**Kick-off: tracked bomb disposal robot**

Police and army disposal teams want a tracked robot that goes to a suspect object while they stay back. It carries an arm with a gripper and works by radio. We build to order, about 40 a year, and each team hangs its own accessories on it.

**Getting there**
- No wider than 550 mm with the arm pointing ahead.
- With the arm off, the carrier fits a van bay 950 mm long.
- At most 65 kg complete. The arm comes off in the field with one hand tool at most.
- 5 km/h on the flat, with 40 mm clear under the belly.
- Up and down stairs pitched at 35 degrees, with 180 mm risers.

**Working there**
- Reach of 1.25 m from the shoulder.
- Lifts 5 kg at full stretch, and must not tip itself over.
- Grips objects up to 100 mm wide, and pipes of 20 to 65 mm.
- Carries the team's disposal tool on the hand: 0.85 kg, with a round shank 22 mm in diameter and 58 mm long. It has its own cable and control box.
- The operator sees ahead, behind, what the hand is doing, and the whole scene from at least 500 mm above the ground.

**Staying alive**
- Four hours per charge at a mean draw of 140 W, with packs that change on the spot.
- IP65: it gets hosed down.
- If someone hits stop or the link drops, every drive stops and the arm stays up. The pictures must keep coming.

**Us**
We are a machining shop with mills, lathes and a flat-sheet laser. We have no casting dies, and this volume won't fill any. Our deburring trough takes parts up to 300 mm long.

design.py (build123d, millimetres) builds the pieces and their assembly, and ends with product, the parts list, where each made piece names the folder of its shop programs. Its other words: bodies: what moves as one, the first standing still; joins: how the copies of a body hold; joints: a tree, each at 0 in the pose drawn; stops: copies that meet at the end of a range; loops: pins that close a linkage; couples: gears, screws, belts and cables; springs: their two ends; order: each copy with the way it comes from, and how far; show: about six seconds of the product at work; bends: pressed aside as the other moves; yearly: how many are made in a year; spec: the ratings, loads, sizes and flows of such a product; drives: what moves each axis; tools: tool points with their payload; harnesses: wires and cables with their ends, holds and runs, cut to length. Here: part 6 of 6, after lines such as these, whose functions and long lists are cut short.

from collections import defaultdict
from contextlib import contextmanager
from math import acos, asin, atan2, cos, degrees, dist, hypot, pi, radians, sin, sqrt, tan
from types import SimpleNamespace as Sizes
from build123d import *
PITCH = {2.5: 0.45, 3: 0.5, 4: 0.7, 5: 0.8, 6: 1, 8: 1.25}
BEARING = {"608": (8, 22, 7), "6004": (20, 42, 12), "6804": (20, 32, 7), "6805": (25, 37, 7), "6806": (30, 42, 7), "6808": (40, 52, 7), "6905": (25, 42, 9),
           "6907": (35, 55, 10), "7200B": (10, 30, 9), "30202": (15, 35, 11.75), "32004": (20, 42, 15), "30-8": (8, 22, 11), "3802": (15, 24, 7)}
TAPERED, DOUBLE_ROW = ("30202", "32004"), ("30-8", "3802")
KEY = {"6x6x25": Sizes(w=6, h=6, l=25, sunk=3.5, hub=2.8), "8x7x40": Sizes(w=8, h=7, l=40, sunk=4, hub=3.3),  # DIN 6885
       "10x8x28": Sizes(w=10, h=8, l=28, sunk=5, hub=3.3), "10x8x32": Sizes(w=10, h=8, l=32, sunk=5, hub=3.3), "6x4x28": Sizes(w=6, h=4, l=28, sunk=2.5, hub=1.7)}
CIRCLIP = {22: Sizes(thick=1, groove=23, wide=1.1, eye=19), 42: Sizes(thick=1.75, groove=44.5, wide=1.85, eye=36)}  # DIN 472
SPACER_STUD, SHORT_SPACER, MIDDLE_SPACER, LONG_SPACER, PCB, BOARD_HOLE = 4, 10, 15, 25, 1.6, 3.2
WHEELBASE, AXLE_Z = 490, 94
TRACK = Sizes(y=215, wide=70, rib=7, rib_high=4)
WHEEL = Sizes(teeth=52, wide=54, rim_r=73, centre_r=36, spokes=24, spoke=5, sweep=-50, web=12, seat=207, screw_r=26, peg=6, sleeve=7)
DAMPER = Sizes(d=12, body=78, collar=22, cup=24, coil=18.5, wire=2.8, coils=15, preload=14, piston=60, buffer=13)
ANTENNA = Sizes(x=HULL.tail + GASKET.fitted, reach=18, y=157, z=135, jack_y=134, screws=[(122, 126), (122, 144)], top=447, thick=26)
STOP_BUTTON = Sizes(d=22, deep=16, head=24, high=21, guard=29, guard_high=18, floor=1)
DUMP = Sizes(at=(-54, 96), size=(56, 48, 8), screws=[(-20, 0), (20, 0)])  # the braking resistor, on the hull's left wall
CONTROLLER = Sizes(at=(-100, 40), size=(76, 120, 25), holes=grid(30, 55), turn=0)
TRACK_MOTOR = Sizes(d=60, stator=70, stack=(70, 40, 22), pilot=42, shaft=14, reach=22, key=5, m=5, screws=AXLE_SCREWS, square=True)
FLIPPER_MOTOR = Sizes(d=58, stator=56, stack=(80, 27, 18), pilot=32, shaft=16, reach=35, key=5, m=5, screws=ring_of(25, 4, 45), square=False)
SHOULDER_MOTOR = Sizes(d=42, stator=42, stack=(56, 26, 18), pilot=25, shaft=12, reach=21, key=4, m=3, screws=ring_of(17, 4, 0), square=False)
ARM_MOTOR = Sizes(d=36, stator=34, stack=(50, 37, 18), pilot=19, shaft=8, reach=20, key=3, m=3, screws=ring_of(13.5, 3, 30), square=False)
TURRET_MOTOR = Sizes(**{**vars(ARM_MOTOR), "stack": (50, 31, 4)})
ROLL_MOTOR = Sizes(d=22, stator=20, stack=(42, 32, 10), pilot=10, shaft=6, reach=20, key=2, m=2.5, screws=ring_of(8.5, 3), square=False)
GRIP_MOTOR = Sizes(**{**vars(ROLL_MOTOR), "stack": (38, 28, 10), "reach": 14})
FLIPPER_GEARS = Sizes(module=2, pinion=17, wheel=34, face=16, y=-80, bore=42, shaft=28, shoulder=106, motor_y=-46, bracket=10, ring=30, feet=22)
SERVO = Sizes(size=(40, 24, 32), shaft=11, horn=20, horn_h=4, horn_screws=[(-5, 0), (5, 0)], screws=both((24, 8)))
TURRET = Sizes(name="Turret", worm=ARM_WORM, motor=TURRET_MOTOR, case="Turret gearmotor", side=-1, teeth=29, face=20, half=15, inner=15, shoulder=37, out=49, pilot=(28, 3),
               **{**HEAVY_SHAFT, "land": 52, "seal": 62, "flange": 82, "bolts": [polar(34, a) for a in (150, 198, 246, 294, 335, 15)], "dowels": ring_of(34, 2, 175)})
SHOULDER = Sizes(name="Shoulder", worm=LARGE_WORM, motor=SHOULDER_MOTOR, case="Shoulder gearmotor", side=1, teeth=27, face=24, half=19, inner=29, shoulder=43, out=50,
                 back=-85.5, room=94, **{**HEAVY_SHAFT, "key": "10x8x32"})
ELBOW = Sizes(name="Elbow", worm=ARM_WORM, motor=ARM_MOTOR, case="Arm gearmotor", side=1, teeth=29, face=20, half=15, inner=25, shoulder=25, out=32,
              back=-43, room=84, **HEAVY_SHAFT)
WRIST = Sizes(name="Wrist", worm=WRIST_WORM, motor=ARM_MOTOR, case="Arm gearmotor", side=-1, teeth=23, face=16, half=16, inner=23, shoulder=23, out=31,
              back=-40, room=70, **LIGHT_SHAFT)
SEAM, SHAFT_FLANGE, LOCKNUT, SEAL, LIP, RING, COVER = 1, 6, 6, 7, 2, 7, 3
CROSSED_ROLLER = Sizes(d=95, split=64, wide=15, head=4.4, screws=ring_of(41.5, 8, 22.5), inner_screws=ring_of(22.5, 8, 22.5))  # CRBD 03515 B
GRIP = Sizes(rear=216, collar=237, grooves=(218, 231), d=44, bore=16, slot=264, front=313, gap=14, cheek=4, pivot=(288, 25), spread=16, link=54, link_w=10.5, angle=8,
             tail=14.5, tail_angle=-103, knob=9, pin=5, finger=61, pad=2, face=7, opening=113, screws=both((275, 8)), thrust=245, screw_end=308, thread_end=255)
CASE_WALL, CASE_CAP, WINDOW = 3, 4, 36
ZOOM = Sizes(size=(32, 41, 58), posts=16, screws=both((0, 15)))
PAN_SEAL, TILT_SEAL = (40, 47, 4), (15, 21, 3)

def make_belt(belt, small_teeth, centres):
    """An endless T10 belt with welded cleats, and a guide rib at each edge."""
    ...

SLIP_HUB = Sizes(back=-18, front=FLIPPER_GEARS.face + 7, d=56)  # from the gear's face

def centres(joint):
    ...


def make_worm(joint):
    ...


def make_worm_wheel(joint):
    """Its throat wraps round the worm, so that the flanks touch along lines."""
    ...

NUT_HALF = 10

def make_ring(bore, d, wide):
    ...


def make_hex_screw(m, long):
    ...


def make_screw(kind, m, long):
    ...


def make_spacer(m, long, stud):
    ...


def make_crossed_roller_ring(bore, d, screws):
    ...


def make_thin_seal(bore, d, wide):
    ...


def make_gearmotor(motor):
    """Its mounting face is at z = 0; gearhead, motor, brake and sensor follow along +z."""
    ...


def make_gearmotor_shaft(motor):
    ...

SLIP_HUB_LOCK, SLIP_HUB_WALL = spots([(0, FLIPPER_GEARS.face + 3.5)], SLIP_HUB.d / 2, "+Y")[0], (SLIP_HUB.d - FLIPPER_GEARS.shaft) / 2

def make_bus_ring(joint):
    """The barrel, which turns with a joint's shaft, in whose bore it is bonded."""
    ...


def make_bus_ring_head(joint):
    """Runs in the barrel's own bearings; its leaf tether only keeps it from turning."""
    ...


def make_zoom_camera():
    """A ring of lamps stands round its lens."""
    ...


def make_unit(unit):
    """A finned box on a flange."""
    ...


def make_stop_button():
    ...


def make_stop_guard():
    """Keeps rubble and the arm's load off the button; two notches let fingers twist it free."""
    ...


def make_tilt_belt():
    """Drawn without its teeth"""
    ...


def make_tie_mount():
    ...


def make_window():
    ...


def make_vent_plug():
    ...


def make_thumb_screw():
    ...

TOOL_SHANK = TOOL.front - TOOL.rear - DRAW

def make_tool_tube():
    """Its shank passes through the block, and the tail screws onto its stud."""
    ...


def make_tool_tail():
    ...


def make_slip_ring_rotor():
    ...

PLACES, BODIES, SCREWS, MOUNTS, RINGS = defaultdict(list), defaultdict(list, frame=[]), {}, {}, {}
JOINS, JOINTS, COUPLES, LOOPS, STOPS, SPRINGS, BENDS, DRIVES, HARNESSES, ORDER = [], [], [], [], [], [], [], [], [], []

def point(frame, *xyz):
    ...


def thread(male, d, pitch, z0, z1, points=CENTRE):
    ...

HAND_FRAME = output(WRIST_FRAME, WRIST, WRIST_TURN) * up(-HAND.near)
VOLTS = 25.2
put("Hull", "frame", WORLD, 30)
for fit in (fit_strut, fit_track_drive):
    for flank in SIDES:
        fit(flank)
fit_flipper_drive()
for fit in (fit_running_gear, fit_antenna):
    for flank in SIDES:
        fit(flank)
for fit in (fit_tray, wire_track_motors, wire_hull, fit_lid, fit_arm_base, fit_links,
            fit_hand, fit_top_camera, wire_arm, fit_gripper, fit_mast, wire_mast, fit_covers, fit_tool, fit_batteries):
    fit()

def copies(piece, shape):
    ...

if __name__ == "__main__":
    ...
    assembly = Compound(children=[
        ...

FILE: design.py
        *copies("Slip ring 20 barrel", make_bus_ring(ELBOW)),  # Slip ring 20 barrel
        *copies("Slip ring 20 head", make_bus_ring_head(ELBOW)),  # Slip ring 20 head
        *copies("Slip ring rotor", make_slip_ring_rotor()),  # Slip ring rotor
        *copies("Spacer M3x10", make_spacer(3, SHORT_SPACER, SPACER_STUD)),  # Spacer M3x10
        *copies("Spacer M3x15", make_spacer(3, MIDDLE_SPACER, SPACER_STUD)),  # Spacer M3x15
        *copies("Spacer M3x25", make_spacer(3, LONG_SPACER, SPACER_STUD)),  # Spacer M3x25
        *copies("Stop button", make_stop_button()),  # Stop button
        *copies("Stop guard", make_stop_guard()),  # Stop guard
        *copies("Thumb screw", make_thumb_screw()),  # Thumb screw
        *copies("Tie mount", make_tie_mount()),  # Tie mount
        *copies("Tilt belt", make_tilt_belt()),  # Tilt belt
        *copies("Tilt seal", make_thin_seal(*TILT_SEAL)),  # Tilt seal
        *copies("Tool tail", make_tool_tail()),  # Tool tail
        *copies("Tool tube", make_tool_tube()),  # Tool tube
        *copies("Track", make_belt(TRACK, WHEEL.teeth, WHEELBASE)),  # Track
        *copies("Track controller", make_unit(CONTROLLER)),  # Track controller
        *copies("Track gearmotor", make_gearmotor(TRACK_MOTOR)),  # Track gearmotor
        *copies("Track gearmotor shaft", make_gearmotor_shaft(TRACK_MOTOR)),  # Track gearmotor shaft
        *copies("Turret bearing inner", make_crossed_roller_ring(TURRET.d, CROSSED_ROLLER.split, CROSSED_ROLLER.inner_screws)),  # Turret bearing inner
        *copies("Turret bearing outer", make_crossed_roller_ring(CROSSED_ROLLER.split + 0.1, CROSSED_ROLLER.d, CROSSED_ROLLER.screws)),  # Turret bearing outer
        *copies("Turret gearmotor", make_gearmotor(TURRET_MOTOR)),  # Turret gearmotor
        *copies("Turret gearmotor shaft", make_gearmotor_shaft(TURRET_MOTOR)),  # Turret gearmotor shaft
        *copies("Vent plug", make_vent_plug()),  # Vent plug
        *copies("Washer 6x17", make_ring(6.4, 17, 3)),  # Washer 6x17
        *copies("Washer 8x24", make_ring(8.4, 24, 2)),  # Washer 8x24
        *copies("Wheel sleeve", make_ring(4.3, WHEEL.sleeve, WHEEL.web)),  # Wheel sleeve
        *copies("Window", make_window()),  # Window
        *copies("Wrist worm", make_worm(WRIST)),  # Wrist worm
        *copies("Wrist worm wheel", make_worm_wheel(WRIST)),  # Wrist worm wheel
        *copies("Zoom camera", make_zoom_camera()),  # Zoom camera
        *copies("Button screw M3x10", make_screw("Button", 3, 10)),  # Button screw M3x10
        *copies("Button screw M3x12", make_screw("Button", 3, 12)),  # Button screw M3x12
        *copies("Button screw M3x4", make_screw("Button", 3, 4)),  # Button screw M3x4
        *copies("Button screw M3x5", make_screw("Button", 3, 5)),  # Button screw M3x5
        *copies("Button screw M3x6", make_screw("Button", 3, 6)),  # Button screw M3x6
        *copies("Button screw M3x8", make_screw("Button", 3, 8)),  # Button screw M3x8
        *copies("Button screw M4x25", make_screw("Button", 4, 25)),  # Button screw M4x25
        *copies("Button screw M4x6", make_screw("Button", 4, 6)),  # Button screw M4x6
        *copies("Button screw M4x8", make_screw("Button", 4, 8)),  # Button screw M4x8
        *copies("Button screw M5x10", make_screw("Button", 5, 10)),  # Button screw M5x10
        *copies("Button screw M5x8", make_screw("Button", 5, 8)),  # Button screw M5x8
        *copies("Button screw M8x16", make_screw("Button", 8, 16)),  # Button screw M8x16
        *copies("Button screw M8x50", make_screw("Button", 8, 50)),  # Button screw M8x50
        *copies("Cap screw M2.5x14", make_screw("Cap", 2.5, 14)),  # Cap screw M2.5x14
        *copies("Cap screw M2.5x8", make_screw("Cap", 2.5, 8)),  # Cap screw M2.5x8
        *copies("Cap screw M3x10", make_screw("Cap", 3, 10)),  # Cap screw M3x10
        *copies("Cap screw M3x16", make_screw("Cap", 3, 16)),  # Cap screw M3x16
        *copies("Cap screw M4x12", make_screw("Cap", 4, 12)),  # Cap screw M4x12
        *copies("Cap screw M4x16", make_screw("Cap", 4, 16)),  # Cap screw M4x16
        *copies("Cap screw M4x20", make_screw("Cap", 4, 20)),  # Cap screw M4x20
        *copies("Cap screw M4x8", make_screw("Cap", 4, 8)),  # Cap screw M4x8
        *copies("Cap screw M5x12", make_screw("Cap", 5, 12)),  # Cap screw M5x12
        *copies("Cap screw M5x14", make_screw("Cap", 5, 14)),  # Cap screw M5x14
        *copies("Cap screw M5x20", make_screw("Cap", 5, 20)),  # Cap screw M5x20
        *copies("Cap screw M6x12", make_screw("Cap", 6, 12)),  # Cap screw M6x12
        *copies("Cap screw M6x20", make_screw("Cap", 6, 20)),  # Cap screw M6x20
        *copies("Cap screw M6x30", make_screw("Cap", 6, 30)),  # Cap screw M6x30
        *copies("Cap screw M6x50", make_screw("Cap", 6, 50)),  # Cap screw M6x50
        *copies("Cap screw M6x80", make_screw("Cap", 6, 80)),  # Cap screw M6x80
        *copies("Hex screw M6x50", make_hex_screw(6, 50)),  # Hex screw M6x50
        *copies("Sealing cap screw M4x10", make_screw("Cap", 4, 10)),  # Sealing cap screw M4x10
        *copies("Sealing cap screw M5x25", make_screw("Cap", 5, 25)),  # Sealing cap screw M5x25
        *copies("Sealing hex screw M5x20", make_hex_screw(5, 20)),  # Sealing hex screw M5x20
        *copies("Sealing sunk screw M4x10", make_screw("Sunk", 4, 10)),  # Sealing sunk screw M4x10
        *copies("Sealing sunk screw M5x14", make_screw("Sunk", 5, 14)),  # Sealing sunk screw M5x14
        *copies("Sealing sunk screw M5x20", make_screw("Sunk", 5, 20)),  # Sealing sunk screw M5x20
        *copies("Sealing sunk screw M6x12", make_screw("Sunk", 6, 12)),  # Sealing sunk screw M6x12
        *copies("Sealing sunk screw M6x20", make_screw("Sunk", 6, 20)),  # Sealing sunk screw M6x20
        *copies("Set screw M3x10", make_screw("Set", 3, 10)),  # Set screw M3x10
        *copies("Set screw M4x10", make_screw("Set", 4, 10)),  # Set screw M4x10
        *copies("Set screw M4x16", make_screw("Set", 4, 16)),  # Set screw M4x16
        *copies("Set screw M5x8", make_screw("Set", 5, 8)),  # Set screw M5x8
        *copies("Sunk screw M3x10", make_screw("Sunk", 3, 10)),  # Sunk screw M3x10
        *copies("Sunk screw M3x12", make_screw("Sunk", 3, 12)),  # Sunk screw M3x12
        *copies("Sunk screw M3x14", make_screw("Sunk", 3, 14)),  # Sunk screw M3x14
        *copies("Sunk screw M3x16", make_screw("Sunk", 3, 16)),  # Sunk screw M3x16
        *copies("Sunk screw M3x8", make_screw("Sunk", 3, 8)),  # Sunk screw M3x8
        *copies("Sunk screw M4x12", make_screw("Sunk", 4, 12)),  # Sunk screw M4x12
        *copies("Sunk screw M6x16", make_screw("Sunk", 6, 16)),  # Sunk screw M6x16
    ])

# ================================================================ product
ALU, HARD_ALU, STEEL, STAINLESS = "aluminium 6061-T6", "aluminium 7075-T6", "alloy steel 42CrMo4", "stainless steel 303"
GEAR_STEEL, BRONZE, ACETAL = "case-hardening steel 16MnCr5", "phosphor bronze", "acetal (POM)"
BLACK, BRIGHT, BLACK_PLASTIC, CREAM = "#17181b anodised", "aluminium", "#1b1c1e plastic", "#e9e5c2 plastic"
MADE = {
    (ALU, BLACK): ["Hull", "Axle housing", "Flipper bearing housing", "Tension block", "Roller arm", "Roller bracket", "Strut bracket", "Strut", "Turret base", "Deck rail",
                   "Shoulder housing", "Shoulder cover", "Shoulder motor flange", "Shoulder hub", "Elbow hub", "Hub cap", "Upper arm tube", "Forearm tube", "Tube flange",
                   "Elbow housing", "Elbow cover", "Wrist housing", "Wrist cover", "Hand housing", "Hand cover", "Hand nose", "Sight mount", "Top camera case",
                   "Side camera case", "Side camera cap", "Mast camera case", "Mast camera cap", "Tool block", "Mast foot", "Pan base", "Pan top", "Pan head",
                   "Tilt arm", "Tilt cover", "Front hub", "Shoulder motor can"],
    (ALU, "#6d727c anodised"): ["Turret plate"],
    (ALU, BRIGHT): ["Lid", "Battery hatch", "Hatch frame", "Tray", "Hub disc", "Pinion stand", "Flipper motor bracket", "Turret worm block", "Shoulder bearing plate", "Elbow bearing plate",
                    "Wrist bearing plate", "Flipper motor collar", "Motor flange", "Tilt pulley", "Tilt trunnion"],
    (HARD_ALU, "#17181b hard anodised"): ["Flipper frame", "Rear hub", "Gripper body", "Gripper cheek", "Inner link", "Outer link", "Finger"],
    (HARD_ALU, BRIGHT): ["Pan spindle", "Spacer ring", "Hub spacer", "Axle spacer"],
    (STEEL, "nickel"): ["Drive shaft", "Flipper shaft", "Turret shaft", "Shoulder shaft", "Elbow shaft", "Wrist shaft"],
    (STEEL, "blackened steel"): ["Shaft nut M35", "Shaft nut M20"],
    (GEAR_STEEL, "nickel"): ["Roll spindle"],
    (GEAR_STEEL, "blackened steel"): ["Flipper gear", "Flipper pinion", "Roll pinion"],
    (STAINLESS, "stainless steel"): ["Grip screw", "Shaft sleeve"],
    ("stainless steel 304", "#17181b paint"): ["Mast"],
    ("spring steel", "zinc steel"): ["Strut spring"],
    (BRONZE, "bronze"): ["Grip nut", "Pan pinion"],
    (ACETAL, BLACK_PLASTIC): ["Roller"],
    (ACETAL, "#b9bec6 plastic"): ["Flipper skid", "Slip ring post"],
    (ACETAL, "#eaa90f plastic"): ["Tail roller"],
    ("PA12", BLACK_PLASTIC): ["Root pulley", "Root idler", "Tip pulley", "Spindle plug"],
    ("rubber", "#26272a plastic"): ["Wheel"],
    ("rubber EPDM", "black rubber"): ["Hand gasket", "Finger pad"],
    ("rubber NBR", "black rubber"): ["Antenna gasket", "Shoulder gasket", "Hub gasket", "Elbow gasket", "Wrist gasket"],  # fibre-reinforced sheet
    ("foam", "black rubber"): ["Lid gasket", "Battery pad", "Hatch gasket"],
    ("FR4", "green plastic"): ["Main board", "Joint board", "Hand board"],
}
PLANNED = {
    **{f"Shaft nut M{joint.d}": {"threads": thread(False, joint.d, joint.pitch, LOCKNUT, 0)} for joint in (ELBOW, WRIST)},
    **{f"{joint.name} shaft": {"threads": thread(True, joint.d, joint.pitch, -joint.inner - LOCKNUT - 1, 1 - joint.inner)} for joint in (TURRET, SHOULDER, ELBOW, WRIST)},
    "Grip screw": {"threads": thread(True, 8, PITCH[8], GRIP.screw_end, GRIP.thread_end)},
    "Grip nut": {"threads": [{"male": False, "d": 8, "pitch": PITCH[8], "from": [NUT_HALF, 0, 0], "to": [-NUT_HALF, 0, 0]}]},
}


def bought(name, finish, grams=None, threads=None, material=None):
    return {word: value for word, value in (("bought", name), ("finish", finish), ("grams", grams), ("threads", threads), ("material", material)) if value}


def bought_gearmotor(piece, motor, name, grams):
    return {piece: bought(name, "dark grey paint", grams, thread(False, motor.m, PITCH[motor.m], 0, 2.4 * motor.m, motor.screws)),
            piece + " shaft": bought(name, "steel")}


def bought_worm_set(joint, rating, grams):
    """The rating is the wheel's torque by its flanks, at the worm's 80 rpm."""
    worm = joint.worm
    name = (f"matched worm gear set module {worm.module}, {joint.teeth}:1, centres {centres(joint):g}, {rating} Nm: "
            "case-hardened ground worm shaft and throated CuAl10Fe5Ni5 wheel")
    return {worm.name: bought(name, "steel", material=GEAR_STEEL), f"{worm.name} wheel": bought(name, "bronze", grams)}


def bearing_name(size):
    kind = ("tapered roller" if size in TAPERED else "sealed double-row angular contact ball" if size in DOUBLE_ROW
            else "40 degree angular contact ball" if size[0] == "7" else "sealed deep groove ball")
    return f"BEARING {size}" if size in ("608", "6004", "6804") else f"{kind} bearing {size} " + "x".join(map(str, BEARING[size])) + ", clearance C3" * (size[0] == "6")


SERVO_NAME, SLIP_RING_NAME = "bus servo actuator 24 V 1.8 Nm with CAN and absolute encoder", "capsule slip ring 12.5 mm, 6 ways 2 A"
DAMPER_NAME, SLIP_HUB_NAME, TURRET_BEARING_NAME = "shock absorber 12 x 130", "friction slip hub 130 Nm, bore 28", "crossed roller bearing CRBD 03515 B 35x95x15, both rings counterbored"
DECK_CODINGS = (("Data", "A-coded, 8 pins 2 A"), ("Power", "L-coded, 4 pins 16 A"))
BOUGHT = {
    **SCREWS,
    **{f"Bearing {size} {ring}": bought(bearing_name(size), "steel") for size in BEARING for ring in ("outer", "inner")},
    **{f"Key {size}": bought(f"parallel key DIN 6885 {size}", "steel") for size in KEY},
    **{piece: bought("ISO2338 " + piece.split()[1], "stainless steel") for piece in PLACES if piece.startswith("Pin ")},
    **{piece: bought(f"radial shaft seal {piece.split()[1]}x{SEAL}", "black rubber", material="rubber NBR") for piece in PLACES if piece.startswith("Seal ")},
    **{piece: bought("shim ring DIN 988 " + piece.split()[1], "stainless steel") for piece in PLACES if piece.startswith("Shim ")},
    **{piece: bought(f"magnetic encoder ring {piece.split()[2]}x5", "dark grey paint", material="stainless steel 430") for piece in PLACES if piece.startswith("Encoder ring")},
    **{f"Spacer M3x{long}": bought(f"hexagon spacer M3x{long}, male and female", "stainless steel", None,
                                   thread(True, 3, PITCH[3], 0, -SPACER_STUD) + thread(False, 3, PITCH[3], long, long - 6)) for long in (SHORT_SPACER, MIDDLE_SPACER, LONG_SPACER)},
    **bought_worm_set(SHOULDER, 198, 770),
    **bought_worm_set(ELBOW, 139, 505),
    **bought_worm_set(WRIST, 46, 190),
    **bought_gearmotor("Track gearmotor", TRACK_MOTOR, "flat brushless torque motor 70 mm 24 V 400 W with two-stage planetary gearhead 25:1 and flat spring brake", 1850),
    **bought_gearmotor("Flipper gearmotor", FLIPPER_MOTOR, "flat brushless torque motor 56 mm 24 V 100 W with planetary gearhead 400:1 and flat spring brake", 1550),
    **bought_gearmotor("Shoulder gearmotor", SHOULDER_MOTOR, "flat brushless torque motor 42 mm 24 V 150 W with three-stage planetary gearhead 113:1 and flat spring brake", 800),
    **bought_gearmotor("Arm gearmotor", ARM_MOTOR, "brushless torque motor 36 mm 24 V 100 W with planetary gearhead 111:1 and flat spring brake", 530),
    **bought_gearmotor("Turret gearmotor", TURRET_MOTOR, "brushless torque motor 36 mm 24 V 100 W with planetary gearhead 111:1", 470),
    **bought_gearmotor("Roll gearmotor", ROLL_MOTOR, "brushless servo gearmotor 22 mm 24 V 40 W 326:1 with CAN driver, encoder and spring brake", 210),
    **bought_gearmotor("Grip gearmotor", GRIP_MOTOR, "brushless servo gearmotor 22 mm 24 V 40 W 53:1 with CAN driver and encoder", 180),
    "Servo": bought(SERVO_NAME, BLACK_PLASTIC, 62, thread(False, 3, 0.5, 0, -7, SERVO.screws) + thread(False, 3, 0.5, -SERVO.size[2], 7 - SERVO.size[2], SERVO.screws)),
    "Servo horn": bought(SERVO_NAME, BRIGHT, 4, thread(False, 3, 0.5, SERVO.horn_h, 0.3, SERVO.horn_screws)),
    "Slip ring": bought(SLIP_RING_NAME, BLACK_PLASTIC, 8),
    "Slip ring rotor": bought(SLIP_RING_NAME, BLACK_PLASTIC, 2),
    "Roll slip ring": bought(SLIP_RING_NAME + ", without flange", BLACK_PLASTIC, 7),
    "Roll slip ring rotor": bought(SLIP_RING_NAME + ", without flange", BLACK_PLASTIC, 2),
    **{f"Slip ring {bore} {part}": bought(f"capsule slip ring {bore} mm with tether, gold contacts, {ways} for CAN and single-pair Ethernet", BLACK_PLASTIC, mass)
       for bore, ways, grams in ((ELBOW.bore, "4 ways 10 A and 4 pairs", (32, 10)), (WRIST.bore, "2 ways 10 A and 3 pairs", (10, 8))) for part, mass in zip(("barrel", "head"), grams)},
    **{f"Circlip {bore}": {**bought(f"circlip for bores DIN 472 {bore}x{clip.thick}", "blackened steel", material="spring steel"), "flexible": True} for bore, clip in CIRCLIP.items()},
    "Load sensor": bought("bond-on strain sensor, full bridge with amplifier, 3.3 V, 500 microstrain each way, with lead", BLACK_PLASTIC, 6),
    "Braking resistor": bought("thick-film braking resistor 1.5 ohm, 200 W on a heat sink, with leads", BRIGHT, 55, thread(False, 4, PITCH[4], 0, DUMP.size[2], DUMP.screws)),
    **{f"{name} seal": bought("radial shaft seal G " + "x".join(map(str, sizes)), "black rubber", material="rubber NBR") for name, sizes in (("Pan", PAN_SEAL), ("Tilt", TILT_SEAL))},
    "Turret bearing outer": bought(TURRET_BEARING_NAME, "steel", 390),
    "Turret bearing inner": bought(TURRET_BEARING_NAME, "steel", 230),
    "Slip hub": bought(SLIP_HUB_NAME, "steel", 240, thread(True, FLIPPER_GEARS.bore - 0.1, 1.5, -4, SLIP_HUB.back)
                       + [{"male": False, "d": 4, "pitch": PITCH[4], "from": point(SLIP_HUB_LOCK, 0, 0, 0), "to": point(SLIP_HUB_LOCK, 0, 0, -SLIP_HUB_WALL)}]),
    "Slip hub nut": bought(SLIP_HUB_NAME, "steel", 120, thread(False, FLIPPER_GEARS.bore - 0.1, 1.5, -4, -16)),
    "Damper": bought(DAMPER_NAME, BRIGHT, 22, thread(True, DAMPER.d, 1, 30, 14)),
    "Damper rod": bought(DAMPER_NAME, "chrome", 14),
    "Damper collar": bought("knurled spring collar M12x1", BLACK, 2, thread(False, DAMPER.d, 1, 4, 0)),
    "Track": bought("polyurethane timing belt 70 T10 1500 with cleats and edge guides", CREAM, 1000, material="TPU"),
    "Flipper belt": bought("polyurethane timing belt 50 T10 900 with cleats and edge guides", CREAM, 420, material="TPU"),
    "Tilt belt": bought("timing belt HTD 225-5M-6", "black rubber", 6, material="rubber CR"),
    "Axle O-ring": bought("O-ring 76 x 2.5", "black rubber", material="rubber NBR"),
    "Drive O-ring": bought("O-ring 83 x 2.5", "black rubber", material="rubber NBR"),
    "Bump stop": bought("slit rubber bump stop 4 x 11 x 13", "black rubber", material="rubber NBR"),
    "Wheel sleeve": bought("spacer sleeve 4.3 x 7 x 12", BRIGHT, material=ALU),
    "Dowel bush": bought("ground dowel bush 6.6 x 10 x 6", "steel"),
    "Pinion bush": bought("steel-backed PTFE bush ISO 3547 10 x 12 x 6", "bronze"),
    "Jack nut": bought("ISO4032 M6", "stainless steel"),
    "Washer 6x17": bought("heavy washer DIN 7349 M6", "stainless steel"),
    "Lead bush": bought("polymer sleeve bush 6 x 7 x 12", "dark grey plastic", material="PA6"),
    "Tie mount": bought("adhesive cable tie mount 10 x 10", "white plastic", material="PA6"),
    "Grommet": bought("split strain relief grommet 20 mm for 4.5 to 5 mm", "black rubber", material="rubber EPDM"),
    "Read head": bought("absolute magnetic encoder read head 3.3 V with lead", BLACK_PLASTIC, 6),
    "Battery": bought("lithium-ion battery pack 25.2 V 290 Wh with protection board, thermistor, blade contacts and pull strap", "#3d4630 plastic", 1400),
    "Battery dock": bought("blind-mate battery connector, 2 blades 30 A, with lead", BLACK_PLASTIC, 18),
    "Stop button": bought("sealed emergency stop button M22, latching, 1 NC 24 V 3 A, with lead", BLACK_PLASTIC, 30, thread(True, STOP_BUTTON.d, 1.5, 0, -8)),
    "Stop guard": bought("guard collar for a 22 mm stop button", BLACK_PLASTIC, material="PA6"),
    "Track controller": bought("two-channel brushless motor controller 24 V 2 x 20 A with CAN and brake outputs", "#2c4f8a paint", 260),
    "Computer": bought("embedded computer 24 V 8 W with IMU, CAN, and a switch with five powered single-pair Ethernet ports (100BASE-T1, PoDL)", "dark grey paint", 180),
    "Radio": bought("MIMO data and video radio 12 V 8 W with GNSS receiver", BRIGHT, 150),
    "Bullet camera": bought("sealed bullet camera 19 mm 24 V 2 W with LED ring, powered over its single-pair Ethernet", BLACK, 28),
    "Zoom camera": bought("10x zoom block camera 24 V 5 W with LED ring, powered over its single-pair Ethernet", "dark grey paint", 105, thread(False, 3, 0.5, 0, 8, ZOOM.screws)),
    "Window": bought(f"glass window {WINDOW} x 2", "clear", 5, material="glass"),
    "Antenna": bought("whip antenna 2.4 GHz with spring foot", BLACK_PLASTIC, 70, thread(True, 10, 1, 0, -12)),
    "Antenna base": bought("right-angle antenna base with SMA bulkhead jack", BLACK, 55, thread(False, 10, 1, 13, -13, [(ANTENNA.reach, 0)])),
    "GPS antenna": bought("GNSS patch antenna with M12 stud and sealing pad", "#3a3c44 plastic", 45, thread(True, 12, 1.5, 0, -7)),
    "Main switch": bought("sealed rotary main switch 48 V 50 A", BLACK_PLASTIC, 40, thread(True, 20, 1.5, 0, -8)),
    **{f"{piece} socket": bought(f"M12 panel socket IP67, {coding}", BLACK, 12, thread(True, 16, 1.5, 0, -8) + thread(False, 12, 1, 10, 2)) for piece, coding in DECK_CODINGS},
    **{f"{piece} plug": bought(f"M12 cable plug, {coding}", BLACK_PLASTIC, 18, thread(True, 12, 1, 0, -7)) for piece, coding in DECK_CODINGS},
    "Blanking plug": bought("blanking cap M12x1.5 with O-ring", BLACK_PLASTIC, 5, thread(True, 12, 1.5, 0, -6)),
    "Port cover": bought("flat screw plug M20x1.5 with O-ring", BRIGHT, 7, thread(True, 20, 1.5, 0, -5)),
    "Vent plug": bought("pressure vent plug M12x1.5", "stainless steel", 25, thread(True, 12, 1.5, 0, -6)),
    "Gland M12": bought("cable gland M12x1.5 for 3 to 6.5 mm", BLACK_PLASTIC, 5, thread(True, 12, 1.5, 0, -6)),
    "Gland M16": bought("cable gland M16x1.5 for 5 to 10 mm", BLACK_PLASTIC, 8, thread(True, 16, 1.5, 0, -8)),
    "Gland M8": bought("cable gland M8x1.25 for 3 mm", "stainless steel", 6, thread(True, 8, 1.25, 0, -4)),
    "Knob screw": bought("captive knob screw M6 with long collar", BLACK, 45, thread(True, 6, 1, -40, -57), "stainless steel 304"),
    "Thumb screw": bought("knurled thumb screw DIN 653 M6x12", "stainless steel", None, thread(True, 6, 1, 0, -12)),
    "Rail knob": bought("knurled knob screw M5x8", BLACK, 10, thread(True, 5, 0.8, 8, 0)),
    "Clinch nut M6": bought("blind self-clinching nut M6", "stainless steel", None, thread(False, 6, 1, -2.2, 8), "stainless steel 303"),
    "Lock nut M8": bought("ISO7040 M8", "stainless steel"),
    "Washer 8x24": bought("large washer ISO 7093 M8", "stainless steel"),
    "Rail": bought("accessory rail MIL-STD-1913, 150 long", BLACK, 90),
    "Tool tube": bought("disposal tool, front tube (outer shape only)", "stainless steel", 560, thread(True, 16, 1.5, -TOOL_SHANK, -TOOL_SHANK - 14)),
    "Tool tail": bought("disposal tool, rear tube (outer shape only)", "stainless steel", 290, thread(False, 16, 1.5, 0, 16)),

    "Handle rod": bought("handle rod 10 x 78 with M6 ends", "stainless steel", 50, thread(True, 6, 1, 0, -10) + thread(True, 6, 1, 78, 87)),
    "Ball knob": bought("ball knob DIN 319 20 M6", "#c8283c plastic", 6, thread(False, 6, 1, -8, 3)),
}

product = {
    "name": "Tracked bomb disposal robot",
    "yearly": 40,
    "pieces": {**{piece: {"folder": piece.lower().replace(" ", "_"), "material": material, "finish": finish, **PLANNED.get(piece, {})}
                  for (material, finish), pieces in MADE.items() for piece in pieces}, **BOUGHT},
    "bodies": dict(BODIES),
    "joins": JOINS,
    "joints": JOINTS,
    "stops": STOPS,
    "loops": LOOPS,
    "couples": COUPLES,
    "springs": SPRINGS,
    "bends": BENDS,
    "drives": DRIVES,
    # Load chart: 5 kg at full reach ahead, with the flippers down; to the side 5 kg within 1.1 m of the turret and 2 kg at full reach.
    # The load sensor reads the upper arm's bending, 35 microstrain a kilogram at full reach, with the brakes open or shut. From it, the encoders and
    # the IMU the computer works out the mass centre, and stops any move that would bring this within 20 of the track's edge.
    # Slopes with the nose downhill and the arm raised: 11 degrees with 5 kg and the flippers up, 21 unloaded, 40 with the flippers on the ground.
    "tools": [{"on": "Gripper body-1", "at": point(HAND_FRAME, 370, 0, 0), "payload_kg": 5}],
    "harnesses": HARNESSES,
    "order": ORDER,
    "show": [
        {"move": {"left track": 200, "right track": 200, "flippers": -34, "pan": 40, "tilt": -20}, "seconds": 1},
        {"move": {"turret": -24, "shoulder": -74, "elbow": 8, "wrist": 47, "grip": 2400, "roll": 90, "pan": 0, "tilt": -30}, "seconds": 2},
        {"move": {"grip": -300}, "seconds": 0.7},
        {"move": {"turret": -75, "shoulder": 5, "elbow": 25, "wrist": 30, "roll": 180, "tilt": 40, "flippers": 20}, "seconds": 2},
        {"move": {"turret": 0, "shoulder": 0, "elbow": 0, "wrist": 0, "roll": 0, "grip": 0, "tilt": 0, "flippers": 0, "left track": 0, "right track": 0}, "seconds": 1.3},
    ],
    # The mass is an estimate: robot 50 kg, tool and its block 1.3 kg.
    # watts is the mean over a mission; the fuses allow 750 W, so a 45 degree stair is climbed at two thirds of full speed
    # The arm's bolted flanges, turret plate, hand nose, gripper socket, mast and camera cases are bedded in liquid gasket, which is not drawn
    "spec": {"grams": 51300, "volts": VOLTS, "watts": 140, "ip": 65, "run_hours": 4},
}
